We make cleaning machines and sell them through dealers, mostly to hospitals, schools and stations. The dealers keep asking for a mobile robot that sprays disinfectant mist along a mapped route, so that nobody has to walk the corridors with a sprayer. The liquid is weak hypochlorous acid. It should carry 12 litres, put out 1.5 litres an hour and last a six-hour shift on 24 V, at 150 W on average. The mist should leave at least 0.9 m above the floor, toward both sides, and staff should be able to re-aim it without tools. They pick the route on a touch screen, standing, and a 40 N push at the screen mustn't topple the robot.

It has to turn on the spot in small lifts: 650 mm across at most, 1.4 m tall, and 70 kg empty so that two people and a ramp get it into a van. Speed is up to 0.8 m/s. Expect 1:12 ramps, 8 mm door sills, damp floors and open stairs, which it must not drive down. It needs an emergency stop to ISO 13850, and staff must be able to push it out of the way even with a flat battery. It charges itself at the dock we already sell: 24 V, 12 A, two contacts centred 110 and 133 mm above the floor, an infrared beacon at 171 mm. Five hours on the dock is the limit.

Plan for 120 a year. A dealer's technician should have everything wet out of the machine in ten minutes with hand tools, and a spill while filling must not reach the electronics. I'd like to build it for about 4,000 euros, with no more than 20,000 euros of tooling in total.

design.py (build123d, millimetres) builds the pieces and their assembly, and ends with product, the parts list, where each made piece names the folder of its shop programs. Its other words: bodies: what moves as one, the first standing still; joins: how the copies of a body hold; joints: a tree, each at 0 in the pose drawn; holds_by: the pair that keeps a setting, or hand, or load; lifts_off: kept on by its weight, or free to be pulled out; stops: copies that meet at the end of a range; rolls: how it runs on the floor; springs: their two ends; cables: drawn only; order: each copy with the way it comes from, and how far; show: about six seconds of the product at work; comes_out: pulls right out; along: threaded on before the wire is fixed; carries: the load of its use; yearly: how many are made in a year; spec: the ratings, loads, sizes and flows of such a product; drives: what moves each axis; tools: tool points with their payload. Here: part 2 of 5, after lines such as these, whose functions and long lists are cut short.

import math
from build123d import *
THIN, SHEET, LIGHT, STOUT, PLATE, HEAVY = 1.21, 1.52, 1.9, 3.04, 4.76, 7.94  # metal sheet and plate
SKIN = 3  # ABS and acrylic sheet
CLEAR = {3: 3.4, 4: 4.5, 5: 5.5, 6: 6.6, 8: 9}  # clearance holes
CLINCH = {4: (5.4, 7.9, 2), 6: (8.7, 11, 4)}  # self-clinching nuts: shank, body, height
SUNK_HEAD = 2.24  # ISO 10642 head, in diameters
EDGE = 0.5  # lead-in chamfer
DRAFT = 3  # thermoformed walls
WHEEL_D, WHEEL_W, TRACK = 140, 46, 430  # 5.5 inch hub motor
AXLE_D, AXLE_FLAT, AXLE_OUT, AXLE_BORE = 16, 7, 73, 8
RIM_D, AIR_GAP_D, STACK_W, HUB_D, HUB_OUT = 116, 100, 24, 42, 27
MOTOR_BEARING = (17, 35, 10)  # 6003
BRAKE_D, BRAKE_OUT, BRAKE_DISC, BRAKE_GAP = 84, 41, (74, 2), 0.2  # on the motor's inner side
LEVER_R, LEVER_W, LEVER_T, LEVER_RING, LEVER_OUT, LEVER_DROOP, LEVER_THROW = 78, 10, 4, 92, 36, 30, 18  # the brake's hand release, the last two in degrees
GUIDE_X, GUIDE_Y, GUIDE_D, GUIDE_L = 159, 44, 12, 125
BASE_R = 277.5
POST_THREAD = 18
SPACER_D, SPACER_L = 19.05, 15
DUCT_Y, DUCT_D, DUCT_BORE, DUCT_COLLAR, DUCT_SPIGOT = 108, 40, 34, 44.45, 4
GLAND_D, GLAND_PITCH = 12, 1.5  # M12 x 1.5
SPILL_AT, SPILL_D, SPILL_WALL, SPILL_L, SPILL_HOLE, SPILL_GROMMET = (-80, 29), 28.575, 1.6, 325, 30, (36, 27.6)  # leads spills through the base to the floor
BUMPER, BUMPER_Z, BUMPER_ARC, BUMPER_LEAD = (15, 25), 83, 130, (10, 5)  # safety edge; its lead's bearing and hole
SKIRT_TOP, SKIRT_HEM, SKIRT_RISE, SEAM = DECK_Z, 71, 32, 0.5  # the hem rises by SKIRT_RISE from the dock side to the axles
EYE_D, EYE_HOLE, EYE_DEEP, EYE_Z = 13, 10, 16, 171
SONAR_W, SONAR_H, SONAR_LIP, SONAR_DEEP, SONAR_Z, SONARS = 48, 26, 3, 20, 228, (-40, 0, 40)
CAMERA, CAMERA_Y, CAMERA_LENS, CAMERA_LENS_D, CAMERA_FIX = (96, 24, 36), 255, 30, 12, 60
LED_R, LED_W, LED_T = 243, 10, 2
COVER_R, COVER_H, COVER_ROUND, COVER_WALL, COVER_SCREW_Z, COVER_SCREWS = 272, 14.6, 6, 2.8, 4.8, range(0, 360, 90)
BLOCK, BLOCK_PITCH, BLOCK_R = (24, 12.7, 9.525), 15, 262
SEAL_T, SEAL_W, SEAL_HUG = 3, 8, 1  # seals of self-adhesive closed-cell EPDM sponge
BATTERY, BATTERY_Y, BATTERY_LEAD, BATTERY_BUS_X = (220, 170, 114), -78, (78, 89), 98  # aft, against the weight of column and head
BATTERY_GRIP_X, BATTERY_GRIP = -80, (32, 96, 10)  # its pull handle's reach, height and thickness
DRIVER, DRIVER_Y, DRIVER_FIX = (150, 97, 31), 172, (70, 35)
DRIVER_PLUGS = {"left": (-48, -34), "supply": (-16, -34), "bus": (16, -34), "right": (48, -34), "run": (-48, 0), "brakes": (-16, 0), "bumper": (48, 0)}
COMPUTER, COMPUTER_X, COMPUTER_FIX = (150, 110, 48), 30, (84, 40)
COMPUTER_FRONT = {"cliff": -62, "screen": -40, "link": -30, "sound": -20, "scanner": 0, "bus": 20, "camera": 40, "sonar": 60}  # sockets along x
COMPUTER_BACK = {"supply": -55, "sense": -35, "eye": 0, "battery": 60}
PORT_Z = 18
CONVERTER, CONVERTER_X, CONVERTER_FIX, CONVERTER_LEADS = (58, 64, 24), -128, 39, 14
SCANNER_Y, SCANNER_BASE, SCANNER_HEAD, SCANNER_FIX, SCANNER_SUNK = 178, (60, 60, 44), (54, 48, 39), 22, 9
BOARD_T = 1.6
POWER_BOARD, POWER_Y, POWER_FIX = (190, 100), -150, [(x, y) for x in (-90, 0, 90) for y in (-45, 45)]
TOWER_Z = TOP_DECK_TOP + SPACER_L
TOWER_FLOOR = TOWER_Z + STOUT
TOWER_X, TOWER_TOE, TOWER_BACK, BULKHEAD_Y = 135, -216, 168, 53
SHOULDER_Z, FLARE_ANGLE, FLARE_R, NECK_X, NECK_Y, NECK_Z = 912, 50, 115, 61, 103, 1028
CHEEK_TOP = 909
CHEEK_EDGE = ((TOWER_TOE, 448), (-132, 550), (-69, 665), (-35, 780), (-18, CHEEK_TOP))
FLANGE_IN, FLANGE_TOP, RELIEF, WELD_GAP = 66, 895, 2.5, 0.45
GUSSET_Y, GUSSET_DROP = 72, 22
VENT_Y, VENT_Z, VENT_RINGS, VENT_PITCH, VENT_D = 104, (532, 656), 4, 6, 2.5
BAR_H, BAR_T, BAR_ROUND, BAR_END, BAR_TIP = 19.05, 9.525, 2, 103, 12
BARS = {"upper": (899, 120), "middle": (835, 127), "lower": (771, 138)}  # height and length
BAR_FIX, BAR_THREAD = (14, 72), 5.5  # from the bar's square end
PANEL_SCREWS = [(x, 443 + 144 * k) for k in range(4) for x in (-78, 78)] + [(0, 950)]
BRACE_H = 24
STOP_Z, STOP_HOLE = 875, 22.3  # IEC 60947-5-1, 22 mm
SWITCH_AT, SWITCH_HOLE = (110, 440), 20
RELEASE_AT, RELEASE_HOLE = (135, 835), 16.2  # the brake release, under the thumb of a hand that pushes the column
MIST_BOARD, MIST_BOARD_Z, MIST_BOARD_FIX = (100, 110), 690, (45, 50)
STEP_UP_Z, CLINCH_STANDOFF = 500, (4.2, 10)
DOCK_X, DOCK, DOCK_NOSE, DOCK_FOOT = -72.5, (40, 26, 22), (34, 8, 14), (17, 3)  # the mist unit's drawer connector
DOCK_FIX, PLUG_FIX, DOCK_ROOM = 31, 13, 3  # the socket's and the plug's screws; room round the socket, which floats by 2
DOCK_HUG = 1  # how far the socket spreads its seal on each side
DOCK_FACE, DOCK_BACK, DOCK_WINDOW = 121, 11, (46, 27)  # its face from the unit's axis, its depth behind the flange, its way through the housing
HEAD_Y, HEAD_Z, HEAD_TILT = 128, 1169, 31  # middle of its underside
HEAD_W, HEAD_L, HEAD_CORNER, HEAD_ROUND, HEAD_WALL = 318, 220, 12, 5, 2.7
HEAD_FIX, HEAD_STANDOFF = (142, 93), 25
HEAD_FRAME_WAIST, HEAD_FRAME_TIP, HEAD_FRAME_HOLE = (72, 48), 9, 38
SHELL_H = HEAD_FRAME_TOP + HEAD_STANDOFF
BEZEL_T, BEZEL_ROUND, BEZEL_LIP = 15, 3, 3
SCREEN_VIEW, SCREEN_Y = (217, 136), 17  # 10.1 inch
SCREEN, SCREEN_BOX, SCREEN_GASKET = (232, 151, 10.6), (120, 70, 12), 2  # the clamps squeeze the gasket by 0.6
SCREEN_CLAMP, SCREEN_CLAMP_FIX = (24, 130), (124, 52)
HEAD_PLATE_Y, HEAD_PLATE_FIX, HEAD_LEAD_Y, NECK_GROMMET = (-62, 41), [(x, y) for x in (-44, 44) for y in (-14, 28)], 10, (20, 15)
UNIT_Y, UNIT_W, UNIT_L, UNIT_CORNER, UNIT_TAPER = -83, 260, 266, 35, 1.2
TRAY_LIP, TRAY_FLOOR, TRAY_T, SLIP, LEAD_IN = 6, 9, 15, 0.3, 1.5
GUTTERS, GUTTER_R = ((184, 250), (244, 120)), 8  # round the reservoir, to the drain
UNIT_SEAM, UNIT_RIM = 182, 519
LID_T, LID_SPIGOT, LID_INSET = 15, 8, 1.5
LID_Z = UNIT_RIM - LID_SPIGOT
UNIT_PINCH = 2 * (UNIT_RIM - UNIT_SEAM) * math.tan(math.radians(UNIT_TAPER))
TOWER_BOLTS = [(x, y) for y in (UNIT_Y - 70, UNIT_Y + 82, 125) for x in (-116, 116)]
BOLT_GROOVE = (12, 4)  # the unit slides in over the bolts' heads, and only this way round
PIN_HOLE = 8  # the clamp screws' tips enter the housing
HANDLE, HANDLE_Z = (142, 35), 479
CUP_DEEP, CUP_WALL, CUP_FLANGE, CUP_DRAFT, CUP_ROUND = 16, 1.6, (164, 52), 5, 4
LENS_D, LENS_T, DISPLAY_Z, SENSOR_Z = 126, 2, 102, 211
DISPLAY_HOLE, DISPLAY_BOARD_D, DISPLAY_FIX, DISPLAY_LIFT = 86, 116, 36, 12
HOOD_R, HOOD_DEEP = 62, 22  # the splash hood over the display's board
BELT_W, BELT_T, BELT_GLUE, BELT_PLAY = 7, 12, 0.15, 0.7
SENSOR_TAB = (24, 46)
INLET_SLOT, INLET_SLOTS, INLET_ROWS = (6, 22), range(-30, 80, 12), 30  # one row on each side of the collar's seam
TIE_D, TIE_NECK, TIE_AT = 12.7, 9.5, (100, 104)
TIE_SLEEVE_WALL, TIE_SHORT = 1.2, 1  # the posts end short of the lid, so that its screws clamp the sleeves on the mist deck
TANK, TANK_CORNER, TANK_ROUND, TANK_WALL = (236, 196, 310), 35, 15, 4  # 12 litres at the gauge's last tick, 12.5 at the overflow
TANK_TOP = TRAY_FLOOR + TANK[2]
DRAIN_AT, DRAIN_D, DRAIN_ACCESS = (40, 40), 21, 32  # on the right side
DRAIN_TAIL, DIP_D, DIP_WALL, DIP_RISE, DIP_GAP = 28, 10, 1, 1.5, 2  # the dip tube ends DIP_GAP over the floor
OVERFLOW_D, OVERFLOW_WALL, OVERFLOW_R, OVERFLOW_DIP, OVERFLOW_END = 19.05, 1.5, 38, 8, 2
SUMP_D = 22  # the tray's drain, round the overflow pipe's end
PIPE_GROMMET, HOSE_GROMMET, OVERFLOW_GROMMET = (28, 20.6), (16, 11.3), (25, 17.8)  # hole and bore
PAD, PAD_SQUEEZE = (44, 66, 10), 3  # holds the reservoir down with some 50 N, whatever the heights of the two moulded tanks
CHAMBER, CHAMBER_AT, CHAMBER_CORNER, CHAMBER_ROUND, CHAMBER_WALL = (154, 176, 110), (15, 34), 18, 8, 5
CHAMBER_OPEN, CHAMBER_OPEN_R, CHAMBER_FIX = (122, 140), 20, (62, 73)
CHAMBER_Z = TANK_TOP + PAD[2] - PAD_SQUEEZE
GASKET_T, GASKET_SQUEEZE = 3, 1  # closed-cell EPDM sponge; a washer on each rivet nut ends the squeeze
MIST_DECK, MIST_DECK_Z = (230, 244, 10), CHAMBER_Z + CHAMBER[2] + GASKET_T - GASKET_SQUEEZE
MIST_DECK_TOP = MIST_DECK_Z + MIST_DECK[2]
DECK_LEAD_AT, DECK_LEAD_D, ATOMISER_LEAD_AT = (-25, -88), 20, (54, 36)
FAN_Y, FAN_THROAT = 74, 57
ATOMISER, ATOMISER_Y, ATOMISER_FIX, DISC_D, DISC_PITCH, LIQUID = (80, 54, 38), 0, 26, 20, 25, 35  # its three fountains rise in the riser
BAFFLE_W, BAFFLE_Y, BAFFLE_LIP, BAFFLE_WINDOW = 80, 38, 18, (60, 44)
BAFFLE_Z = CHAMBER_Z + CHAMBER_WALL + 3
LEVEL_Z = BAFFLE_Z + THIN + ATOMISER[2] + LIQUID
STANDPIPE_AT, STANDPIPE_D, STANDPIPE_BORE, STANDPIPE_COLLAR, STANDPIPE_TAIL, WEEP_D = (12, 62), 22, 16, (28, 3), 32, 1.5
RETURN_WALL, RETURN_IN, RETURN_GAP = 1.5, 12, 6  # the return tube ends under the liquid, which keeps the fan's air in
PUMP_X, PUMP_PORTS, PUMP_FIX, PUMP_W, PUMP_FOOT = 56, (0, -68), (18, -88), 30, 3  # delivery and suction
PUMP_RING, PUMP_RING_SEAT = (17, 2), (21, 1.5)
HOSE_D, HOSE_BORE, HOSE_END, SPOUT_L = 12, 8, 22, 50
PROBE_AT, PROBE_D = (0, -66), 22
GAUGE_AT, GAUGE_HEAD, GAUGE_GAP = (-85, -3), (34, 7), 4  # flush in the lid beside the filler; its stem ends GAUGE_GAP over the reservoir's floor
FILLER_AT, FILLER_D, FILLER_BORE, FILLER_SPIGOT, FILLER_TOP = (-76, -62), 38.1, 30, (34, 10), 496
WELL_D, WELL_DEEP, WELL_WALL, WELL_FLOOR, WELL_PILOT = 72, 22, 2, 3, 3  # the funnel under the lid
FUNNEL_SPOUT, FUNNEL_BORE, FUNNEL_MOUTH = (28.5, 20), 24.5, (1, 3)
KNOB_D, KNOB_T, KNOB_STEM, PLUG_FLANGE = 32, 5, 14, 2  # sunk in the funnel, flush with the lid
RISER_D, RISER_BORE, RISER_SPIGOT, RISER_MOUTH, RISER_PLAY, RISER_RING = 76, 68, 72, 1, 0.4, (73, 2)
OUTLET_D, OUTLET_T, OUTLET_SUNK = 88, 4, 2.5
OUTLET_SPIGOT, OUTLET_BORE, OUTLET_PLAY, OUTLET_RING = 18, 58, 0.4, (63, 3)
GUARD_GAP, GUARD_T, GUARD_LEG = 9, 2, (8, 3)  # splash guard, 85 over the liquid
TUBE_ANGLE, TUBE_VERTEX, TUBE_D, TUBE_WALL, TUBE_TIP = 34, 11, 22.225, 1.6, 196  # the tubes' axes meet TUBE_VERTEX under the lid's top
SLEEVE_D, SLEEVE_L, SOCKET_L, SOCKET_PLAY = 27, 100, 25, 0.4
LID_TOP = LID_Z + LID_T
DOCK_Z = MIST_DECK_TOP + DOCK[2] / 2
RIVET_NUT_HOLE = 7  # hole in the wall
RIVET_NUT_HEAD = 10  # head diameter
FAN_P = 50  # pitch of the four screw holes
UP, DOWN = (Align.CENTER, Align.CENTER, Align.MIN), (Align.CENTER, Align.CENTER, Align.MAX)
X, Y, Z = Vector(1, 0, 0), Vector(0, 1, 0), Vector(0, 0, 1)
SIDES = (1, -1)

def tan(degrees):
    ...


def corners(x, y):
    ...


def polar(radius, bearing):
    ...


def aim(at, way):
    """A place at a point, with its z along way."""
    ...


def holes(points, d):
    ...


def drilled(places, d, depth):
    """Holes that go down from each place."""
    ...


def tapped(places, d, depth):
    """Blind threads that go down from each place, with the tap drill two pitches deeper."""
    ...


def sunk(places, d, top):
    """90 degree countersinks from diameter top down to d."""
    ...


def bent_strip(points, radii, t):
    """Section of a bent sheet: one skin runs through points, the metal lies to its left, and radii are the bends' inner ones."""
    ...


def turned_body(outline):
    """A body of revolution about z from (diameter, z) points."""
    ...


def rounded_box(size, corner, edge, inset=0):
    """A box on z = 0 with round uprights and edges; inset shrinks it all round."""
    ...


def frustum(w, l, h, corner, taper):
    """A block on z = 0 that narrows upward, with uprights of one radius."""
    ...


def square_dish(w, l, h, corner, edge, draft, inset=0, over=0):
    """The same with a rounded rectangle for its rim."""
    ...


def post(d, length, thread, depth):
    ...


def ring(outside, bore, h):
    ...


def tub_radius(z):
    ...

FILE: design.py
def make_cover_seal():
    """A ring under each of the cover's holes, tight round what passes through it; webs join the rings."""
    rings = {SPACER_D: TOWER_BOLTS, DUCT_COLLAR: [(0, DUCT_Y)], SPILL_D: [SPILL_AT]}
    (x, front), (_, back) = TOWER_BOLTS[1], TOWER_BOLTS[-1]
    with BuildPart() as seal:
        with BuildSketch():
            with Locations(*[(x * s, (front + back) / 2) for s in SIDES]):
                Rectangle(SEAL_W, back - front)
            with Locations((0, back)):
                Rectangle(2 * x, SEAL_W)
            with Locations(((SPILL_AT[0] - x) / 2, SPILL_AT[1])):
                Rectangle(SPILL_AT[0] + x, SEAL_W)
            for d, points in rings.items():
                with Locations(*points):
                    Circle(d / 2 + SEAL_W)
                holes(points, d - SEAL_HUG)
        extrude(amount=SEAL_T)
    return seal.part


def make_cover_block():
    with BuildPart() as block:
        Box(*BLOCK, align=UP)
        drilled([(BLOCK_PITCH / 2 * s, 0, BLOCK[2]) for s in SIDES], CLEAR[3], BLOCK[2])
        drilled([aim((0, BLOCK[1] / 2, COVER_SCREW_Z), Y)], 3, BLOCK[1])
    return block.part


# ---------------------------------------------------------------- cradle, column and neck; heights are from the floor
PANEL_Y = TOWER_BACK - SHEET
FLARE_Z = SHOULDER_Z + (TOWER_X - NECK_X) / tan(FLARE_ANGLE)  # where the flare's line meets the neck's
HEAD = Location((0, HEAD_Y, HEAD_Z), (-HEAD_TILT, 0, 0))
BAR_SCREWS = [(BAR_END - s, z) for z, _ in BARS.values() for s in BAR_FIX]
CLAMP_SCREWS = [(BAR_END - length + BAR_TIP, z) for z, length in BARS.values()]
STANDOFFS = [(x, MIST_BOARD_Z + z) for x, z in corners(*MIST_BOARD_FIX)] + [(CONVERTER_FIX * s, STEP_UP_Z) for s in SIDES] + [(DOCK_X + DOCK_FIX * s, TOWER_FLOOR + DOCK_Z) for s in SIDES]


def under_head(y):
    return HEAD_Z + (HEAD_Y - y) * tan(HEAD_TILT)


def column_outline(inset, drop, bottom, top):
    """The column seen from behind, inset from its outside, with the flare lowered by drop."""
    lower = inset * tan(FLARE_ANGLE / 2) + drop
    half = [(TOWER_X - inset, TOWER_Z), (TOWER_X - inset, SHOULDER_Z - lower), (NECK_X - inset, FLARE_Z - lower), (NECK_X - inset, under_head(0))]
    with BuildSketch(mode=Mode.PRIVATE) as outline:
        Polygon(*half, *[(-x, z) for x, z in half[::-1]], align=None)
        for (x, z), radius in ((half[1], 2 * SHEET), (half[2], FLARE_R + inset)):
            fillet([outline.vertices().sort_by_distance((x * s, z))[0] for s in SIDES], radius)
        with Locations((0, (bottom + top) / 2)):
            Rectangle(3 * TOWER_X, top - bottom, mode=Mode.INTERSECT)
    return outline.sketch


def cheek(right):
    bend_y = PANEL_Y - 2 * SHEET
    with BuildPart(mode=Mode.PRIVATE) as side:
        extrude(Plane.XZ * bent_strip([(TOWER_X, TOWER_Z), (TOWER_X, SHOULDER_Z), (NECK_X, FLARE_Z), (NECK_X, under_head(0))], [SHEET, FLARE_R], SHEET), -TOWER_TOE + 1, both=True)
        with BuildSketch(Plane.YZ):
            with BuildLine():
                Spline(*CHEEK_EDGE)
                Polyline(CHEEK_EDGE[-1], (BULKHEAD_Y, CHEEK_TOP), (BULKHEAD_Y, SHOULDER_Z), (NECK_Y, NECK_Z), (NECK_Y, under_head(NECK_Y) - GUSSET_DROP),
                         (GUSSET_Y, under_head(GUSSET_Y) - 2 * STOUT), (GUSSET_Y, under_head(GUSSET_Y)), (PANEL_Y, under_head(PANEL_Y)), (PANEL_Y, FLANGE_TOP + RELIEF),
                         (bend_y - RELIEF, FLANGE_TOP + RELIEF), (bend_y - RELIEF, FLANGE_TOP), (bend_y, FLANGE_TOP), (bend_y, TOWER_Z), (TOWER_TOE, TOWER_Z), CHEEK_EDGE[0])
            make_face()
            for z in VENT_Z:
                with Locations((VENT_Y, z)):
                    for k in range(VENT_RINGS + 1):
                        with PolarLocations(k * VENT_PITCH, max(6 * k, 1)):
                            Circle(VENT_D / 2, mode=Mode.SUBTRACT)
            holes(BAR_SCREWS, CLEAR[4])
            holes(CLAMP_SCREWS, CLEAR[6] + 0.4)
            if right:
                holes([SWITCH_AT], SWITCH_HOLE)
                holes([RELEASE_AT], RELEASE_HOLE)
                holes([(UNIT_Y + DRAIN_AT[0], TOWER_FLOOR + DRAIN_AT[1])], DRAIN_ACCESS)
        extrude(amount=TOWER_X + 1, mode=Mode.INTERSECT)
        extrude(Plane.XY.offset(TOWER_Z) * bent_strip([(TOWER_X, bend_y - 1), (TOWER_X, PANEL_Y), (FLANGE_IN, PANEL_Y)], [SHEET], SHEET), FLANGE_TOP - TOWER_Z, dir=Z)
        drilled([aim((x, PANEL_Y, z), Y) for x, z in PANEL_SCREWS if x > 0], CLINCH[4][0], SHEET)
    return side.part


def make_right_cheek():
    return cheek(True)


def make_left_cheek():
    with BuildPart() as side:
        add(mirror(cheek(False), Plane.YZ, mode=Mode.PRIVATE))
    return side.part


def make_bulkhead():
    """The wall between the wet and the dry side; it goes on as the neck's front."""
    top = under_head(NECK_Y + SHEET) - STOUT / math.cos(math.radians(HEAD_TILT))
    with BuildPart() as wall:
        extrude(Plane.YZ * bent_strip([(NECK_Y, top), (NECK_Y, NECK_Z), (BULKHEAD_Y, SHOULDER_Z), (BULKHEAD_Y, TOWER_FLOOR)], [SHEET] * 2, SHEET), TOWER_X, both=True)
        extrude(Plane.XZ * column_outline(SHEET, WELD_GAP, TOWER_Z, top + 1), TOWER_BACK, both=True, mode=Mode.INTERSECT)
        drilled([aim((x, BULKHEAD_Y, z), -Y) for x, z in STANDOFFS], CLINCH_STANDOFF[0], SHEET)
        with BuildSketch(Plane((DOCK_X, BULKHEAD_Y, TOWER_FLOOR + DOCK_Z), -X, Y)):
            RectangleRounded(DOCK[0] + 2 * DOCK_ROOM, DOCK[2] + 2 * DOCK_ROOM, 2)
        extrude(amount=SHEET, mode=Mode.SUBTRACT)
    return wall.part


def make_socket_seal():
    """Stuck on the bulkhead's wet side; it closes the window round the socket, and gives as the socket floats."""
    with BuildPart() as seal:
        with BuildSketch():
            RectangleRounded(DOCK[0] + 2 * SEAL_W, DOCK[2] + 2 * SEAL_W, 4)
            RectangleRounded(DOCK[0] - 2 * DOCK_HUG, DOCK[2] - 2 * DOCK_HUG, 2, mode=Mode.SUBTRACT)
        extrude(amount=SEAL_T)
    return seal.part


def make_cradle_floor():
    with BuildPart() as floor:
        with BuildSketch():
            with Locations((0, (TOWER_TOE + PANEL_Y - SHEET) / 2)):
                RectangleRounded(2 * (TOWER_X - SHEET), PANEL_Y - SHEET - TOWER_TOE, 3)
            holes(TOWER_BOLTS, CLEAR[6] + 0.4)
            holes([(0, DUCT_Y)], DUCT_D + 1)
            holes([SPILL_AT], SUMP_D + 2)
        extrude(amount=STOUT)
    return floor.part


def make_neck_brace():
    z = PANEL_SCREWS[-1][1]
    with BuildPart() as brace:
        with BuildSketch():
            add(column_outline(SHEET, 0.1, z - BRACE_H / 2, z + BRACE_H / 2).moved(Pos(0, -z)))
            holes([(0, 0)], CLINCH[4][0])
        extrude(amount=SHEET)
    return brace.part


def make_head_plate():
    with BuildPart() as plate:
        with BuildSketch():
            with Locations((0, sum(HEAD_PLATE_Y) / 2)):
                RectangleRounded(2 * (NECK_X - SHEET), HEAD_PLATE_Y[1] - HEAD_PLATE_Y[0], 2)
            holes(HEAD_PLATE_FIX, CLINCH[4][0])
            holes([(0, HEAD_LEAD_Y)], NECK_GROMMET[0])
        extrude(amount=STOUT)
    return plate.part


def make_back_panel():
    with BuildPart() as panel:
        with BuildSketch():
            add(column_outline(0, 0, TOWER_Z, under_head(TOWER_BACK) - 0.3))
            holes(PANEL_SCREWS, CLEAR[4] + 0.5)
            holes([(0, STOP_Z)], STOP_HOLE)
        extrude(amount=SHEET)
    return panel.part


def clamp_bar(length):
    """Along x from its square end, with the face that lies on the cheek at z = 0."""
    with BuildPart(mode=Mode.PRIVATE) as bar:
        with BuildSketch(Plane.YZ):
            with Locations((0, BAR_T / 2)):
                RectangleRounded(BAR_H, BAR_T, BAR_ROUND)
        extrude(amount=length)
        tapped([aim((s, 0, 0), -Z) for s in BAR_FIX], 4, BAR_THREAD)
        drilled([(length - BAR_TIP, 0, BAR_T)], 6, BAR_T)
    return bar.part


def make_upper_bar():
    return clamp_bar(BARS["upper"][1])


def make_middle_bar():
    return clamp_bar(BARS["middle"][1])


def make_lower_bar():
    return clamp_bar(BARS["lower"][1])


# ---------------------------------------------------------------- head
CLAMP_HOLES = [(x, SCREEN_Y + y) for x, y in corners(*SCREEN_CLAMP_FIX)]
HEAD_LEAD_D = NECK_GROMMET[0] + 5  # clears the grommet's lip
BEZEL_THREAD, SCREEN_PLAY, POCKET_R = 9.5, 0.5, 3.5


def head_form(inset=0, over=0):
    return square_dish(HEAD_W, HEAD_L, SHELL_H, HEAD_CORNER, HEAD_ROUND, DRAFT, inset, over)


def make_head_shell():
    with BuildPart() as shell:
        add(head_form())
        add(head_form(HEAD_WALL, 1), mode=Mode.SUBTRACT)
        drilled([(x, y, HEAD_WALL) for x, y in corners(*HEAD_FIX) + HEAD_PLATE_FIX], CLEAR[4], HEAD_WALL)
        drilled([(0, HEAD_LEAD_Y, HEAD_WALL)], HEAD_LEAD_D, HEAD_WALL)
    return shell.part


def make_head_frame():
    """Lies in the shell, and leads a hand's force on the bezel into the neck."""
    (x, y), tip = HEAD_FIX, HEAD_FRAME_TIP
    with BuildPart() as frame:
        with BuildSketch() as plan:
            Polygon((0, 0), (HEAD_FRAME_WAIST[0], 0), (x + tip, y - tip), (x + tip, y + tip), (x - tip, y + tip), (0, HEAD_FRAME_WAIST[1]), align=None)
            mirror(about=Plane.YZ)
            mirror(about=Plane.XZ)
            fillet(plan.vertices(), tip - 1)
            holes(corners(*HEAD_FIX) + HEAD_PLATE_FIX, CLEAR[4] + 0.5)
            holes([(0, HEAD_LEAD_Y)], HEAD_FRAME_HOLE)
        extrude(amount=PLATE)
    return frame.part


def make_bezel():
    with BuildPart() as bezel:
        with BuildSketch():
            RectangleRounded(HEAD_W, HEAD_L, HEAD_CORNER)
        extrude(amount=BEZEL_T)
        fillet(bezel.edges().group_by(Axis.Z)[-1], BEZEL_ROUND)
        for size, depth in ((SCREEN_VIEW, BEZEL_T), ([s + 2 * SCREEN_PLAY for s in SCREEN[:2]], BEZEL_T - BEZEL_LIP)):
            with BuildSketch():
                with Locations((0, SCREEN_Y)):
                    RectangleRounded(*size, POCKET_R)
            extrude(amount=depth, mode=Mode.SUBTRACT)
        tapped([aim((x, y, 0), -Z) for x, y in corners(*HEAD_FIX) + CLAMP_HOLES], 4, BEZEL_THREAD)
    return bezel.part


def make_screen_gasket():
    with BuildPart() as gasket:
        with BuildSketch():
            RectangleRounded(*SCREEN[:2], POCKET_R)
            RectangleRounded(SCREEN_VIEW[0] + 1, SCREEN_VIEW[1] + 1, POCKET_R, mode=Mode.SUBTRACT)
        extrude(amount=SCREEN_GASKET)
    return gasket.part


def make_screen_clamp():
    with BuildPart() as clamp:
        with BuildSketch():
            with Locations((-SCREEN_CLAMP[0] / 5, 0)):
                RectangleRounded(*SCREEN_CLAMP, 3)
            holes([(0, SCREEN_CLAMP_FIX[1] * s) for s in SIDES], CLEAR[4])
        extrude(amount=LIGHT)
    return clamp.part


# ---------------------------------------------------------------- mist unit
UNIT = Pos(0, UNIT_Y, TOWER_FLOOR)
TIES = corners(*TIE_AT)
UNIT_BOLTS = [(x, y - UNIT_Y) for x, y in TOWER_BOLTS[:2]]  # the front pair, on which the tray's grooves end
SUMP_AT = (SPILL_AT[0], SPILL_AT[1] - UNIT_Y)
OVERFLOW_AT = (SUMP_AT[0], SUMP_AT[1] - 2 * OVERFLOW_R)
DOCK_SCREW_Y = -DOCK[1] - DOCK_FOOT[0] + 7
DOCK_HOLES = [(DOCK_X + PLUG_FIX * s, DOCK_FACE + DOCK_SCREW_Y) for s in SIDES]
TANK_POCKET = TANK_ROUND - math.sqrt(TANK_ROUND ** 2 - (TANK_ROUND - TRAY_T + TRAY_FLOOR) ** 2) - 2 * SLIP  # inset from the reservoir's sides
DISPLAY_HOLES = corners(DISPLAY_FIX, DISPLAY_FIX)
CHAMBER_HOLES = corners(*CHAMBER_FIX)
CHAMBER_SCREWS = [(CHAMBER_AT[0] + x, CHAMBER_AT[1] + y) for x, y in CHAMBER_HOLES]
FAN_HOLES = [(x, FAN_Y + y) for x, y in corners(FAN_P / 2, FAN_P / 2)]  # the last two carry the baffle
PUMP_HOLES = [(PUMP_X, y) for y in PUMP_FIX]
FEED_AT, SPOUT_AT = (PUMP_X, PUMP_PORTS[1]), (PUMP_X, PUMP_PORTS[0])
TANK_PORTS = {FILLER_AT: FILLER_SPIGOT[0] + 0.5, PROBE_AT: PIPE_GROMMET[0], STANDPIPE_AT: PIPE_GROMMET[0], GAUGE_AT: PIPE_GROMMET[0], FEED_AT: HOSE_GROMMET[0], OVERFLOW_AT: OVERFLOW_GROMMET[0]}
MIST_DECK_BORES = {(0, 0): RISER_SPIGOT + 0.2, (0, FAN_Y): FAN_THROAT, FILLER_AT: FILLER_D + 4, DECK_LEAD_AT: DECK_LEAD_D, GAUGE_AT: PROBE_D + 4, FEED_AT: HOSE_D + 3, SPOUT_AT: HOSE_D + 3}
MIST_DECK_DRILLS = {CLEAR[4]: FAN_HOLES[2:], CLEAR[5] + 0.5: CHAMBER_SCREWS, TIE_NECK + 0.5: TIES}
LID_BORES = {(0, 0): RISER_D + RISER_PLAY, FILLER_AT: WELL_D, GAUGE_AT: PROBE_D + 1}


def unit_plan(inset):
    with BuildSketch(mode=Mode.PRIVATE) as plan:
        RectangleRounded(UNIT_W - 2 * inset, UNIT_L - 2 * inset, UNIT_CORNER - inset)
    return plan.sketch


def on_housing(bearing, z, depth=0):
    """The housing's outer face there, or depth behind it: z outward, y up."""
    out, lean = Vector(*polar(1, bearing)), tan(UNIT_TAPER) * (z > UNIT_SEAM)
    half = (UNIT_W if bearing % 180 else UNIT_L) / 2 - (z - UNIT_SEAM) * lean
    return Plane(out * half + Z * z, Z.cross(out), out + Z * lean).offset(-depth)


def tray_grooves():
    """Open toward the bulkhead."""
    with BuildSketch(mode=Mode.PRIVATE) as grooves:
        for x, y in UNIT_BOLTS:
            SlotCenterPoint((x, (y + UNIT_L / 2) / 2), (x, y), BOLT_GROOVE[0])
    return grooves.sketch


def make_drip_tray():
    """Its well and gutters gather what leaks or runs down inside the housing, and let it out over the spill pipe."""
    with BuildPart() as tray:
        extrude(unit_plan(0), TRAY_LIP)
        extrude(unit_plan(SKIN + SLIP), TRAY_T)
        chamfer(tray.edges().group_by(Axis.Z)[-1], LEAD_IN)
        with BuildSketch(Plane.XY.offset(TRAY_FLOOR)):
            RectangleRounded(TANK[0] - 2 * TANK_POCKET, TANK[1] - 2 * TANK_POCKET, TANK_CORNER - TANK_POCKET)
            for size in GUTTERS:
                RectangleRounded(*size, GUTTER_R)
        extrude(amount=TRAY_T, mode=Mode.SUBTRACT)
        extrude(tray_grooves(), BOLT_GROOVE[1], dir=Z, mode=Mode.SUBTRACT)
        drilled([(*SUMP_AT, TRAY_T)], SUMP_D, TRAY_T)
        drilled([(x, y, TRAY_T) for x, y in TIES], CLEAR[6], TRAY_T)
        sunk([aim((x, y, 0), -Z) for x, y in TIES], CLEAR[6], 6 * SUNK_HEAD)
    return tray.part


def make_lower_housing():
    with BuildPart() as housing:
        with BuildSketch(Plane.XY.offset(TRAY_LIP)):
            add(unit_plan(0))
            add(unit_plan(SKIN), mode=Mode.SUBTRACT)
            with Locations((0, UNIT_L / 2)):
                Rectangle(SEAM, 4 * SKIN, mode=Mode.SUBTRACT)  # welded seam
        extrude(amount=UNIT_SEAM - TRAY_LIP)
        front = on_housing(180, DISPLAY_Z).location
        drilled([front], DISPLAY_HOLE, SKIN)
        drilled([front * Pos(*p) for p in DISPLAY_HOLES], CLEAR[3], SKIN)
        sunk([front * Pos(*p) for p in DISPLAY_HOLES], CLEAR[3], 3 * SUNK_HEAD)
        drilled([aim((UNIT_W / 2, *DRAIN_AT), X)], DRAIN_ACCESS, SKIN)
    return housing.part


def tapered_housing(low, high):
    """The wall above the belt, between two heights."""
    tall = UNIT_RIM - UNIT_SEAM
    with BuildPart(mode=Mode.PRIVATE) as housing:
        with Locations((0, 0, UNIT_SEAM)):
            add(frustum(UNIT_W, UNIT_L, tall, UNIT_CORNER, UNIT_TAPER))
            add(frustum(UNIT_W - 2 * SKIN, UNIT_L - 2 * SKIN, tall, UNIT_CORNER - SKIN, UNIT_TAPER), mode=Mode.SUBTRACT)
        with Locations((0, UNIT_L / 2, UNIT_SEAM)):
            Box(SEAM, UNIT_L / 4, tall, align=UP, mode=Mode.SUBTRACT)  # welded seam
        with BuildSketch(*[on_housing(b, HANDLE_Z) for b in (90, 180, 270)]):
            SlotOverall(*HANDLE)
        with BuildSketch(on_housing(180, SENSOR_Z)):
            Circle(EYE_D / 2)  # room air reaches the humidity sensor here
        with BuildSketch(*[on_housing(90 * s, z - TOWER_FLOOR).shift_origin(on_housing(90 * s, z - TOWER_FLOOR).origin + Y * (y - UNIT_Y)) for s in SIDES for y, z in CLAMP_SCREWS]):
            Circle(PIN_HOLE / 2)
        with BuildSketch(on_housing(0, DOCK_Z)):
            with Locations((-DOCK_X, 0)):
                RectangleRounded(*DOCK_WINDOW, 4)
        with BuildSketch(on_housing(0, HANDLE_Z)):
            with Locations(*[(-x, INLET_ROWS / 2 * s) for x in INLET_SLOTS for s in SIDES]):
                SlotOverall(INLET_SLOT[1], INLET_SLOT[0], rotation=90)  # the fan's air
        extrude(amount=2 * SKIN, both=True, mode=Mode.SUBTRACT)
        with Locations((0, 0, low)):
            Box(2 * UNIT_W, 2 * UNIT_L, high - low, align=UP, mode=Mode.INTERSECT)
    return housing.part


def make_upper_housing():
    return tapered_housing(UNIT_SEAM, HANDLE_Z)


def make_housing_collar():
    """Its seam runs through the middle of the handles, whose cups bridge it from behind."""
    return tapered_housing(HANDLE_Z, UNIT_RIM)


def make_housing_belt():
    """Cemented into the lower housing's rim, which it trues; the upper housing slips over its upper half."""
    with BuildPart() as belt:
        extrude(unit_plan(SKIN + BELT_GLUE), BELT_T / 2)
        extrude(unit_plan(SKIN + BELT_PLAY), BELT_T)
        chamfer(belt.edges().group_by(Axis.Z)[-1], LEAD_IN)
        extrude(unit_plan(SKIN + BELT_W), BELT_T, mode=Mode.SUBTRACT)
    return belt.part


def make_sensor_tab():
    """Cemented inside the belt: the sensor stays with the display board when the upper housing comes off. Its origin is the sensor's."""
    with BuildPart() as tab:
        with BuildSketch():
            with Locations((0, UNIT_SEAM - BELT_T / 2 + SENSOR_TAB[1] / 2 - SENSOR_Z)):
                RectangleRounded(*SENSOR_TAB, 4)
            holes([(0, 0)], EYE_HOLE + 0.2)
        extrude(amount=SKIN)
    return tab.part


def cup_form(inset=0, over=0):
    w, h = (s + 2 * CUP_WALL for s in HANDLE)
    return square_dish(w, h, CUP_DEEP + CUP_WALL, h / 2 - 2.5, CUP_ROUND + CUP_WALL, CUP_DRAFT, inset, over)


def make_handle_cup():
    with BuildPart() as cup:
        add(cup_form())
        with Locations((0, 0, CUP_DEEP)):
            Box(*CUP_FLANGE, CUP_WALL, align=UP)
        add(cup_form(CUP_WALL, 1), mode=Mode.SUBTRACT)
    return cup.part


def make_display_hood():
    """An arch cemented inside the lower housing: what runs down the wall goes round the display's board."""
    with BuildPart() as hood:
        add(ring(2 * (HOOD_R + SKIN), 2 * HOOD_R, HOOD_DEEP))
        split(bisect_by=Plane((0, 0, 0), z_dir=Y))
    return hood.part


def make_display_lens():
    with BuildPart() as lens:
        Cylinder(LENS_D / 2, LENS_T, align=UP)
    return lens.part


TIE_L, TIE_STEP, TIE_SLEEVE_L = LID_Z - TIE_SHORT - TRAY_T, MIST_DECK_Z - TRAY_T, LID_Z - MIST_DECK_TOP


def make_tie_post():
    with BuildPart() as bar:
        Cylinder(TIE_D / 2, TIE_STEP, align=UP)  # its shoulder carries the mist deck
        Cylinder(TIE_NECK / 2, TIE_L, align=UP)
        chamfer(bar.edges().group_by(Axis.Z)[0] + bar.edges().group_by(Axis.Z)[-1], EDGE)
        tapped([Pos(0, 0, TIE_L), Rot(180, 0, 0)], 6, POST_THREAD)
    return bar.part


def make_tie_sleeve():
    """Over a post's neck, between mist deck and lid: it holds the deck on the post's shoulder, against the pad."""
    return ring(TIE_D, TIE_D - 2 * TIE_SLEEVE_WALL, TIE_SLEEVE_L)


def tank_form(inset=0):
    return rounded_box(TANK, TANK_CORNER, TANK_ROUND, inset)


def make_reservoir():
    with BuildPart() as tank:
        add(tank_form())
        add(tank_form(TANK_WALL), mode=Mode.SUBTRACT)
        for (x, y), d in TANK_PORTS.items():
            drilled([(x, y, TANK[2])], d, TANK_WALL + 1)
        drilled([aim((TANK[0] / 2, DRAIN_AT[0], DRAIN_AT[1] - TRAY_FLOOR), X)], DRAIN_D, TANK_WALL + 1)
    return tank.part


DIP_L = (DRAIN_AT[1] + DIP_RISE - TRAY_FLOOR - TANK_WALL - DIP_GAP) * math.sqrt(2)


def make_dip_tube():
    """Slopes from the drain socket to the floor, so that the drain hose siphons the reservoir empty."""
    with BuildPart() as tube:
        with Locations((0, 0, -DIP_D)):
            add(ring(DIP_D, DIP_D - 2 * DIP_WALL, DIP_L + 2 * DIP_D))
        split(bisect_by=Plane((0, 0, 0), z_dir=Z - X))
        split(bisect_by=Plane((0, 0, DIP_L), z_dir=-Z - X))
    return tube.part


OVERFLOW_L = TANK_TOP - OVERFLOW_DIP + OVERFLOW_R - OVERFLOW_END


def make_overflow_pipe():
    """Its crest is over the reservoir's slosh and 60 under the fan's throat; it is the reservoir's vent too."""
    with BuildPart() as pipe:
        with BuildLine(Plane.YZ) as path:
            Line((0, 0), (0, OVERFLOW_L))
            CenterArc((-OVERFLOW_R, OVERFLOW_L), OVERFLOW_R, 0, 180)
            Line((-2 * OVERFLOW_R, OVERFLOW_L), (-2 * OVERFLOW_R, OVERFLOW_L - OVERFLOW_R))
        with BuildSketch():
            Circle(OVERFLOW_D / 2)
            Circle(OVERFLOW_D / 2 - OVERFLOW_WALL, mode=Mode.SUBTRACT)
        sweep(path=path.line)
    return pipe.part


STANDPIPE_IN_CHAMBER = (STANDPIPE_AT[0] - CHAMBER_AT[0], STANDPIPE_AT[1] - CHAMBER_AT[1])
PAD_AT = (STANDPIPE_AT[0], STANDPIPE_AT[1] - PAD[1] / 2 + STANDPIPE_D)


def make_chamber_pad():
    with BuildPart() as pad:
        with BuildSketch():
            RectangleRounded(*PAD[:2], 10)
            holes([(STANDPIPE_AT[0] - PAD_AT[0], STANDPIPE_AT[1] - PAD_AT[1])], PIPE_GROMMET[0] + 5)
        extrude(amount=PAD[2])
    return pad.part


def chamber_form(inset=0):
    return rounded_box(CHAMBER, CHAMBER_CORNER, CHAMBER_ROUND, inset)


def make_mist_chamber():
    with BuildPart() as chamber:
        add(chamber_form())
        add(chamber_form(CHAMBER_WALL), mode=Mode.SUBTRACT)
        with BuildSketch(Plane.XY.offset(CHAMBER[2])):
            RectangleRounded(*CHAMBER_OPEN, CHAMBER_OPEN_R)
            with Locations(*CHAMBER_HOLES):
                Circle(RIVET_NUT_HOLE / 2)
        extrude(amount=-CHAMBER_WALL - 1, mode=Mode.SUBTRACT)
        drilled([(*STANDPIPE_IN_CHAMBER, CHAMBER_WALL)], STANDPIPE_D, CHAMBER_WALL)
    return chamber.part

def make_chamber_gasket():
    with BuildPart() as gasket:
        with BuildSketch():
            RectangleRounded(CHAMBER[0] - CHAMBER_ROUND, CHAMBER[1] - CHAMBER_ROUND, CHAMBER_CORNER - CHAMBER_ROUND / 2)
            RectangleRounded(*CHAMBER_OPEN, CHAMBER_OPEN_R, mode=Mode.SUBTRACT)
            holes(CHAMBER_HOLES, RIVET_NUT_HEAD + 0.5)
        extrude(amount=GASKET_T)
    return gasket.part


STANDPIPE_H, STANDPIPE_FIT, WEEP_Z = LEVEL_Z - CHAMBER_Z - CHAMBER_WALL, STANDPIPE_D - 0.2, STANDPIPE_COLLAR[1] + 3


def make_standpipe():
    """Sets the depth over the atomiser; the weep hole empties the chamber when the pump stops."""
    collar, high = STANDPIPE_COLLAR
    with BuildPart() as pipe:
        add(turned_body([(STANDPIPE_BORE, -STANDPIPE_TAIL), (STANDPIPE_FIT - 2, -STANDPIPE_TAIL), (STANDPIPE_FIT, 1 - STANDPIPE_TAIL), (STANDPIPE_FIT, 0), (collar, 0), (collar, high),
                         (STANDPIPE_D, high), (STANDPIPE_D, STANDPIPE_H), (STANDPIPE_BORE, STANDPIPE_H)]))
        drilled([aim((STANDPIPE_D / 2, 0, WEEP_Z), X)], WEEP_D, STANDPIPE_D / 2)
    return pipe.part


RETURN_Z = TRAY_FLOOR + TANK_WALL + RETURN_GAP
RETURN_L = CHAMBER_Z + CHAMBER_WALL - STANDPIPE_TAIL + RETURN_IN - RETURN_Z


def make_return_tube():
    return ring(STANDPIPE_BORE, STANDPIPE_BORE - 2 * RETURN_WALL, RETURN_L)


def make_mist_deck():
    with BuildPart() as deck:
        with BuildSketch():
            RectangleRounded(*MIST_DECK[:2], UNIT_CORNER - SKIN - 1)
            for at, d in MIST_DECK_BORES.items():
                holes([at], d)
            for d, points in MIST_DECK_DRILLS.items():
                holes(points, d)
            holes(FAN_HOLES[:2] + PUMP_HOLES + DOCK_HOLES, 4)
            holes([ATOMISER_LEAD_AT], GLAND_D)
        extrude(amount=MIST_DECK[2])
        drilled([(*SPOUT_AT, MIST_DECK[2])], *PUMP_RING_SEAT)
    return deck.part


BAFFLE_H = MIST_DECK_Z - BAFFLE_Z


def make_baffle():
    """Hangs from the deck between fan and outlet, and carries the atomiser on its foot."""
    with BuildPart() as baffle:
        path = [(ATOMISER_Y - ATOMISER[1] / 2, 0), (BAFFLE_Y, 0), (BAFFLE_Y, BAFFLE_H - THIN), (BAFFLE_Y + BAFFLE_LIP, BAFFLE_H - THIN)]
        extrude(Plane.YZ * bent_strip(path, [THIN] * 2, THIN), BAFFLE_W / 2, both=True)
        with BuildSketch(Plane.XZ.offset(-BAFFLE_Y)):
            with Locations((0, LEVEL_Z - BAFFLE_Z)):
                RectangleRounded(*BAFFLE_WINDOW, 6)
        extrude(amount=THIN, mode=Mode.SUBTRACT)
        drilled([(0, FAN_Y, BAFFLE_H)], FAN_THROAT, THIN)
        drilled([(x, y, BAFFLE_H) for x, y in FAN_HOLES[2:]], CLINCH[4][0], THIN)
        drilled([(ATOMISER_FIX * s, ATOMISER_Y, THIN) for s in SIDES], CLEAR[4], THIN)
    return baffle.part


RISER_L, RISER_FOOT, RISER_RING_Z = LID_TOP - OUTLET_SUNK - 0.5 - MIST_DECK_TOP, 8, LID_Z + 6 - MIST_DECK_TOP
RING_GROOVE = 2.65  # wide, for a 2 mm cord


def make_riser():
    """Its O-ring seals it in the lid; its mouth leads the outlet's O-ring in."""
    root, low, high = RISER_RING[0], RISER_RING_Z - RING_GROOVE / 2, RISER_RING_Z + RING_GROOVE / 2
    with BuildPart() as riser:
        add(turned_body([(RISER_BORE, -RISER_FOOT), (RISER_SPIGOT - 2 * EDGE, -RISER_FOOT), (RISER_SPIGOT, EDGE - RISER_FOOT), (RISER_SPIGOT, 0), (RISER_D, 0), (RISER_D, low), (root, low),
                         (root, high), (RISER_D, high), (RISER_D, RISER_L - EDGE), (RISER_D - 2 * EDGE, RISER_L), (RISER_BORE, RISER_L)]))
        sunk([(0, 0, RISER_L)], RISER_BORE, RISER_BORE + 2 * RISER_MOUTH)
    return riser.part


FILLER_L = FILLER_TOP - TANK_TOP


def make_filler_neck():
    """The funnel's spout hangs in its mouth, as moulded reservoirs differ in height."""
    spigot, below = FILLER_SPIGOT
    with BuildPart() as neck:
        add(turned_body([(FILLER_BORE, -below), (spigot - 2 * EDGE, -below), (spigot, EDGE - below), (spigot, 0), (FILLER_D, 0), (FILLER_D, FILLER_L), (FILLER_BORE, FILLER_L)]))
        sunk([(0, 0, FILLER_L)], FILLER_BORE, FILLER_BORE + 2 * LEAD_IN)
    return neck.part


WELL_Z = LID_TOP - WELL_DEEP
FUNNEL_H = LID_Z - WELL_Z + WELL_PILOT


def make_filler_funnel():
    """Welded under the lid, so that all that is poured or spilt in it runs down the neck. Its origin is on its floor."""
    (spout, long), (mouth, lead_in), pilot, rim = FUNNEL_SPOUT, FUNNEL_MOUTH, WELL_D - 0.2, WELL_D + 2 * WELL_WALL
    end, shoulder = -WELL_FLOOR - long, LID_Z - WELL_Z
    return turned_body([(FUNNEL_BORE, end), (spout - 2, end), (spout, end + 1), (spout, -WELL_FLOOR), (rim, -WELL_FLOOR), (rim, shoulder), (pilot, shoulder), (pilot, FUNNEL_H - EDGE),
                        (pilot - 2 * EDGE, FUNNEL_H), (WELL_D - 2 * WELL_WALL, FUNNEL_H), (WELL_D - 2 * WELL_WALL, 0), (FUNNEL_BORE + 2 * mouth, 0), (FUNNEL_BORE, -lead_in)])


PLUG_D, PLUG_L, PLUG_RING, PLUG_RING_Z = FUNNEL_BORE - 0.3, 14, (21, 2), -8  # the cord is squeezed by an eighth


def make_filler_cap():
    """A plug with a mushroom knob; the fingers have 20 of room all round it and 15 under its head."""
    root, low, high, neck = PLUG_RING[0], PLUG_RING_Z - RING_GROOVE / 2, PLUG_RING_Z + RING_GROOVE / 2, WELL_DEEP - KNOB_T
    return turned_body([(0, -PLUG_L), (PLUG_D - 2, -PLUG_L), (PLUG_D, 1 - PLUG_L), (PLUG_D, low), (root, low), (root, high), (PLUG_D, high), (PLUG_D, 0), (KNOB_D, 0), (KNOB_D, PLUG_FLANGE),
                        (KNOB_STEM, PLUG_FLANGE), (KNOB_STEM, neck), (KNOB_D, neck), (KNOB_D, WELL_DEEP - 1), (KNOB_D - 2, WELL_DEEP), (0, WELL_DEEP)])


def lid_plan(inset):
    with BuildSketch(mode=Mode.PRIVATE) as plan:
        RectangleRounded(UNIT_W - UNIT_PINCH - 2 * inset, UNIT_L - UNIT_PINCH - 2 * inset, UNIT_CORNER - inset)
    return plan.sketch


def make_unit_lid():
    with BuildPart() as lid:
        extrude(lid_plan(SKIN + SLIP), LID_SPIGOT)
        chamfer(lid.edges().group_by(Axis.Z)[0], LEAD_IN)
        extrude(Plane.XY.offset(LID_SPIGOT) * lid_plan(LID_INSET), LID_T - LID_SPIGOT)
        for (x, y), d in LID_BORES.items():
            drilled([(x, y, LID_T)], d, LID_T)
        sunk([Rot(180, 0, 0)], LID_BORES[0, 0], LID_BORES[0, 0] + 2 * LEAD_IN)
        drilled([(0, 0, LID_T)], OUTLET_D + 1, OUTLET_SUNK)
        drilled([(*GAUGE_AT, LID_T)], GAUGE_HEAD[0] + 1, GAUGE_HEAD[1])
        drilled([(x, y, LID_T) for x, y in TIES], CLEAR[6], LID_T)
        sunk([(x, y, LID_T) for x, y in TIES], CLEAR[6], 6 * SUNK_HEAD)
    return lid.part


OUTLET_Z = LID_TOP - OUTLET_SUNK
OUTLET_RING_Z = 6 - OUTLET_SPIGOT
TUBE_AXES = [Location((0, 0, LID_TOP - TUBE_VERTEX - OUTLET_Z), (0, (90 - TUBE_ANGLE) * s, 0)) for s in SIDES]


def make_outlet_cap():
    """Turns in the riser on its O-ring; its origin is under the flange."""
    spigot, root, wide = RISER_BORE - OUTLET_PLAY, OUTLET_RING[0], OUTLET_RING[1] + 1
    with BuildPart() as cap:
        with Locations(*TUBE_AXES):
            Cylinder(SLEEVE_D / 2, SLEEVE_L, align=UP)
        split(bisect_by=Plane.XY.offset(1))
        add(turned_body([(0, -OUTLET_SPIGOT), (spigot - 2, -OUTLET_SPIGOT), (spigot, 1 - OUTLET_SPIGOT), (spigot, OUTLET_RING_Z - wide / 2), (root, OUTLET_RING_Z - wide / 2), (root, OUTLET_RING_Z + wide / 2),
                         (spigot, OUTLET_RING_Z + wide / 2), (spigot, 0), (OUTLET_D, 0), (OUTLET_D, OUTLET_T - 1), (OUTLET_D - 2, OUTLET_T), (0, OUTLET_T)]))
        drilled([(0, 0, 1)], OUTLET_BORE, OUTLET_SPIGOT + 1)  # the passage: up the spigot, and out along each sleeve at the tube's full bore
        with Locations(*TUBE_AXES):
            Cylinder(TUBE_D / 2 - TUBE_WALL, SLEEVE_L, align=UP, mode=Mode.SUBTRACT)
        with Locations((0, 0, -OUTLET_SPIGOT - GUARD_GAP - GUARD_T)):  # the fountains' drops strike the guard, and the fog goes round it
            Cylinder(OUTLET_BORE / 2, GUARD_T, align=UP)
            with PolarLocations(OUTLET_BORE / 2 - 1, 4, 45):
                Box(*GUARD_LEG, GUARD_GAP + GUARD_T, align=UP)
        mouths = [axis * Pos(0, 0, SLEEVE_L) for axis in TUBE_AXES]
        drilled(mouths, TUBE_D + SOCKET_PLAY, SOCKET_L)
        sunk(mouths, TUBE_D + SOCKET_PLAY, TUBE_D + SOCKET_PLAY + 2 * EDGE)
    return cap.part


TUBE_L = TUBE_TIP - SLEEVE_L + SOCKET_L


def make_mist_tube():
    return ring(TUBE_D, TUBE_D - 2 * TUBE_WALL, TUBE_L)


# ---------------------------------------------------------------- circuit boards
MIST_BOARD_HOLES = corners(*MIST_BOARD_FIX)
BOARD_HOLE, BOARD_CORNER = 3.2, 3


def bare_board(size, points):
    with BuildPart(mode=Mode.PRIVATE) as board:
        with BuildSketch():
            RectangleRounded(*size, BOARD_CORNER)
            holes(points, BOARD_HOLE)
        extrude(amount=BOARD_T)
    return board.part


def make_power_board():
    return bare_board(POWER_BOARD, POWER_FIX)


def make_mist_board():
    return bare_board(MIST_BOARD, MIST_BOARD_HOLES)


def make_display_board():
    with BuildPart() as board:
        with BuildSketch():
            Circle(DISPLAY_BOARD_D / 2)
            holes(DISPLAY_HOLES, BOARD_HOLE)
        extrude(amount=BOARD_T)
    return board.part


# ---------------------------------------------------------------- bought units
BEARING_Z = (-HUB_OUT + 2, WHEEL_W / 2 - 3 - MOTOR_BEARING[2])  # the hub motor's z is its axle, outward; y is up


def make_hub_motor_stator():
    journal = MOTOR_BEARING[0] - 0.04
    with BuildPart() as stator:
        add(turned_body([(AXLE_BORE, -AXLE_OUT), (AXLE_D - 2 * EDGE, -AXLE_OUT), (AXLE_D, EDGE - AXLE_OUT), (AXLE_D, -HUB_OUT - 2), (journal, -HUB_OUT - 2), (journal, BEARING_Z[0] + MOTOR_BEARING[2]),
                         (22, BEARING_Z[0] + MOTOR_BEARING[2]), (22, -3), (64, -3), (64, 3), (22, 3), (22, BEARING_Z[1]), (journal, BEARING_Z[1]), (journal, BEARING_Z[1] + MOTOR_BEARING[2] - 0.5),
                         (0, BEARING_Z[1] + MOTOR_BEARING[2] - 0.5), (0, 12 - AXLE_OUT), (AXLE_BORE, 12 - AXLE_OUT)]))
        with Locations((0, -AXLE_FLAT, -AXLE_OUT)):
            Box(AXLE_D, AXLE_D, AXLE_OUT - HUB_OUT - 2, align=(Align.CENTER, Align.MAX, Align.MIN), mode=Mode.SUBTRACT)
        with BuildSketch():  # laminations with 18 wound teeth
            Circle(AIR_GAP_D / 2 - 0.5)
            Circle(31, mode=Mode.SUBTRACT)
            with PolarLocations(AIR_GAP_D / 2, 18):
                Rectangle(26, 3, mode=Mode.SUBTRACT)
        extrude(amount=STACK_W / 2, both=True)
    return stator.part


def make_hub_motor_rotor():
    face, seat = WHEEL_W / 2, MOTOR_BEARING[1]
    with BuildPart() as rotor:
        add(turned_body([(0, face), (HUB_D, face), (HUB_D + 8, face - 2), (RIM_D - 12, face - 2), (RIM_D - 10, face), (RIM_D, face), (RIM_D, 4 - face), (AIR_GAP_D + 6, 4 - face), (AIR_GAP_D + 6, face - 6),
                         (HUB_D, face - 6), (HUB_D, BEARING_Z[1]), (seat, BEARING_Z[1]), (seat, face - 3), (0, face - 3)]))
        with PolarLocations(AIR_GAP_D / 2 + 2, 20):  # ten pairs of magnets
            Box(3, 13, STACK_W)
    return rotor.part


def make_hub_motor_cover():
    face, seat = -WHEEL_W / 2, MOTOR_BEARING[1]
    with BuildPart() as cover:
        add(turned_body([(24, -HUB_OUT), (HUB_D, -HUB_OUT), (HUB_D, face), (RIM_D, face), (RIM_D, face + 4), (HUB_D, face + 4), (HUB_D, BEARING_Z[0] + MOTOR_BEARING[2]), (seat, BEARING_Z[0] + MOTOR_BEARING[2]),
                         (seat, BEARING_Z[0]), (24, BEARING_Z[0])]))
        with Locations((0, 0, face)), PolarLocations(RIM_D / 2 - 4, 6):
            Cylinder(2.75, 1.5, align=DOWN)  # screw heads
    return cover.part


def make_hub_motor_brake():
    """Fast on the axle. Its springs clamp the disc whenever its coil is dead."""
    (disc, thick), face = BRAKE_DISC, -WHEEL_W / 2 - 0.5
    low, high = -HUB_OUT - BRAKE_GAP, thick - HUB_OUT + BRAKE_GAP
    return turned_body([(AXLE_D, -BRAKE_OUT), (BRAKE_D - 2, -BRAKE_OUT), (BRAKE_D, 1 - BRAKE_OUT), (BRAKE_D, face), (HUB_D + 2, face), (HUB_D + 2, high), (disc + 2, high), (disc + 2, low),
                        (AXLE_D + 4, low), (AXLE_D + 4, -HUB_OUT - 2), (AXLE_D, -HUB_OUT - 2)])


def make_hub_motor_release_lever():
    """Pulled up, its cam ring lifts the brake's springs and latches, so that the robot can be wheeled with a dead battery."""
    with BuildPart() as lever:
        with BuildSketch():
            Circle(LEVER_RING / 2)
            with Locations((LEVER_R / 2, 0)):
                SlotOverall(LEVER_R, LEVER_W)
            Circle(BRAKE_D / 2 + 0.05, mode=Mode.SUBTRACT)
        extrude(amount=LEVER_T)
    return lever.part


def make_hub_motor_brake_disc():
    return ring(BRAKE_DISC[0], HUB_D, BRAKE_DISC[1])


def make_hub_motor_tyre():
    with BuildPart() as tyre:
        Cylinder(WHEEL_D / 2, WHEEL_W)
        fillet(tyre.edges().filter_by(GeomType.CIRCLE), 8)
        Hole(RIM_D / 2)
        with Locations((0, 0, -8), (0, 0, 8)):
            Torus(WHEEL_D / 2, 1.5, mode=Mode.SUBTRACT)
    return tyre.part


def make_hub_motor_bearing():
    return ring(MOTOR_BEARING[1], MOTOR_BEARING[0], MOTOR_BEARING[2])


def make_hub_motor_encoder():
    return ring(56, 22, BOARD_T)


def make_guide_shaft():
    return post(GUIDE_D - 0.025, GUIDE_L, 6, 14)


def make_battery():
    with BuildPart() as battery:
        add(rounded_box(BATTERY, 8, 3))
        with Locations(aim((BATTERY_LEAD[0], -BATTERY[1] / 2, BATTERY_LEAD[1]), -Y)):
            Cylinder(9, 8, align=UP)  # the lead's gland
        with Locations(aim((BATTERY_BUS_X, -BATTERY[1] / 2, BATTERY_LEAD[1]), -Y)):
            Cylinder(5, 8, align=UP)  # keyed plug of its CAN line
        reach, high, thick = BATTERY_GRIP
        with BuildSketch(Plane.YZ.offset(BATTERY_GRIP_X)):  # pull handle
            with Locations((-BATTERY[1] / 2, BATTERY[2] / 2)):
                RectangleRounded(2 * reach, high, thick + 2)
                RectangleRounded(2 * reach - thick, high - thick, thick / 2 + 2, mode=Mode.SUBTRACT)
        extrude(amount=thick, both=True)
    return battery.part


def flanged_case(size, foot, fixings, hole, fins):
    """An extruded case with cooling fins, on a 3 mm foot plate."""
    with BuildPart(mode=Mode.PRIVATE) as case:
        with BuildSketch():
            RectangleRounded(*foot, 3)
            holes(fixings, hole)
        extrude(amount=3)
        Box(*size, align=UP)
        with Locations((0, 0, size[2])), GridLocations(size[0] / (fins + 1), 0, fins, 1):
            Box(size[0] / (fins + 1) / 2, size[1], 4, align=DOWN, mode=Mode.SUBTRACT)
    return case.part


def make_motor_driver():
    with BuildPart() as driver:
        add(flanged_case((DRIVER[0] - 22, *DRIVER[1:]), DRIVER[:2], corners(*DRIVER_FIX), CLEAR[4], 11))
        with Locations(*[(x, y, DRIVER[2] - 4) for x, y in DRIVER_PLUGS.values()]):
            Box(24, 14, 12, align=UP)  # keyed plugs
    return driver.part


def make_computer():
    with BuildPart() as computer:
        add(flanged_case(COMPUTER, (2 * COMPUTER_FIX[0] + 14, COMPUTER[1]), corners(*COMPUTER_FIX), CLEAR[4], 14))
        with Locations(*[(x, COMPUTER[1] / 2 * s, PORT_Z) for s, ports in zip(SIDES, (COMPUTER_FRONT, COMPUTER_BACK)) for x in ports.values()]):
            Box(9, 12, 14)  # keyed plugs
    return computer.part


def make_converter():
    return flanged_case(CONVERTER, (20, 2 * CONVERTER_FIX + 10), [(0, CONVERTER_FIX * s) for s in SIDES], CLEAR[3], 6)


def make_laser_scanner():
    foot, top, high = SCANNER_HEAD
    with BuildPart() as scanner:
        add(rounded_box(SCANNER_BASE, 6, 1))
        with Locations((0, 0, SCANNER_BASE[2])):
            Cone(foot / 2, top / 2, high, align=UP)
        drilled([aim((x, y, 0), -Z) for x, y in corners(SCANNER_FIX, SCANNER_FIX)], 4, 8)
    return scanner.part


def make_depth_camera():
    with BuildPart() as camera:
        Box(*CAMERA)
        fillet(camera.edges().filter_by(Axis.Y), 5)
        with Locations(*[aim((CAMERA_LENS * k, CAMERA[1] / 2, 0), Y) for k in (-1, 0, 1)]):
            Cylinder(CAMERA_LENS_D / 2, 5, align=UP)
        drilled([(CAMERA_FIX / 2 * s, 0, CAMERA[2] / 2) for s in SIDES], 4, 8)
    return camera.part


def make_sonar():
    """Its rim follows the skirt, and is stuck to it."""
    with BuildPart() as sonar:
        with BuildSketch(Plane.XY.offset(1)):
            RectangleRounded(SONAR_W, SONAR_H, 5)
        extrude(amount=-4)
        with Locations(Location((0, 0, -BASE_R), (90, 0, 0))):
            Cylinder(BASE_R, 2 * SONAR_H, mode=Mode.SUBTRACT)
        with BuildSketch(Plane.XY.offset(0.5)):
            RectangleRounded(SONAR_W - 2 * SONAR_LIP, SONAR_H - 2 * SONAR_LIP, 3)
        extrude(amount=-SONAR_DEEP)
        drilled([(11 * s, 0, 1) for s in SIDES], 15, 0.4)  # the two transducers
    return sonar.part


def panel_sensor(deep=EYE_DEEP):
    return turned_body([(0, -deep), (EYE_HOLE, -deep), (EYE_HOLE, 0), (EYE_D, 0), (EYE_D, 1), (EYE_D - 3, 2), (0, 2)])


def make_safety_edge():
    """A hollow rubber profile with a contact strip inside, stuck round the front of the tub."""
    (deep, high), foot = BUMPER, tub_radius(BUMPER_Z)
    with BuildPart() as edge:
        with BuildSketch(Plane.XZ.rotated((0, 0, 90 - BUMPER_ARC / 2))) as profile:
            Polygon(*[(tub_radius(BUMPER_Z + high / 2 * s), high / 2 * s) for s in SIDES], (foot + deep, -high / 2), (foot + deep, high / 2), align=None)
            fillet(profile.vertices().group_by(Axis.X)[-1], 10)
            with Locations((foot + deep / 2 + 1, 0)):
                SlotOverall(high - 8, deep - 8, rotation=90, mode=Mode.SUBTRACT)
        revolve(axis=Axis.Z, revolution_arc=BUMPER_ARC)
    return edge.part


def make_unit_plug():
    """Stands on the mist deck, with its pins in a shroud. Its origin is the middle of its face."""
    (wide, long, high), (foot, thick) = DOCK, DOCK_FOOT
    with BuildPart() as plug:
        Box(*DOCK, align=(Align.CENTER, Align.MAX, Align.CENTER))
        with BuildSketch(Plane.XY.offset(-high / 2)):
            with Locations((0, -long - foot / 2)):
                Rectangle(wide, foot)
            holes([(PLUG_FIX * s, DOCK_SCREW_Y) for s in SIDES], CLEAR[4])
        extrude(amount=thick)
        with BuildSketch(Plane.XZ):
            RectangleRounded(DOCK_NOSE[0] + 0.6, DOCK_NOSE[2] + 0.6, 2.3)
        extrude(amount=DOCK_NOSE[1] + 2, mode=Mode.SUBTRACT)
    return plug.part


def make_cradle_socket():
    """Floats by 2 each way in its flange, and its tapered nose finds the plug; its contacts are out of a finger's reach. Its z points into the column."""
    reach = STANDOFF_Y - UNIT_Y - DOCK_FACE - 1
    with BuildPart() as socket:
        with BuildSketch(Plane.XY.offset(-reach)):
            RectangleRounded(DOCK_NOSE[0], DOCK_NOSE[2], 2)
        extrude(amount=-DOCK_NOSE[1] - 1)
        chamfer(socket.edges().group_by(Axis.Z)[0], 1.9)
        with BuildSketch(Plane.XY.offset(-reach)):
            RectangleRounded(DOCK[0], DOCK[2], 2)
        extrude(amount=reach + DOCK_BACK)
        with BuildSketch():
            RectangleRounded(2 * DOCK_FIX + 10, DOCK[2], 3)
            holes([(DOCK_FIX * s, 0) for s in SIDES], CLEAR[3])
        extrude(amount=DOCK_FOOT[1])
    return socket.part


def make_led_strip():
    with BuildPart() as strip:
        add(ring(2 * LED_R + LED_W, 2 * LED_R - LED_W, LED_T / 2))
        with PolarLocations(LED_R, 48):
            Box(5, 5, LED_T, align=UP)
    return strip.part
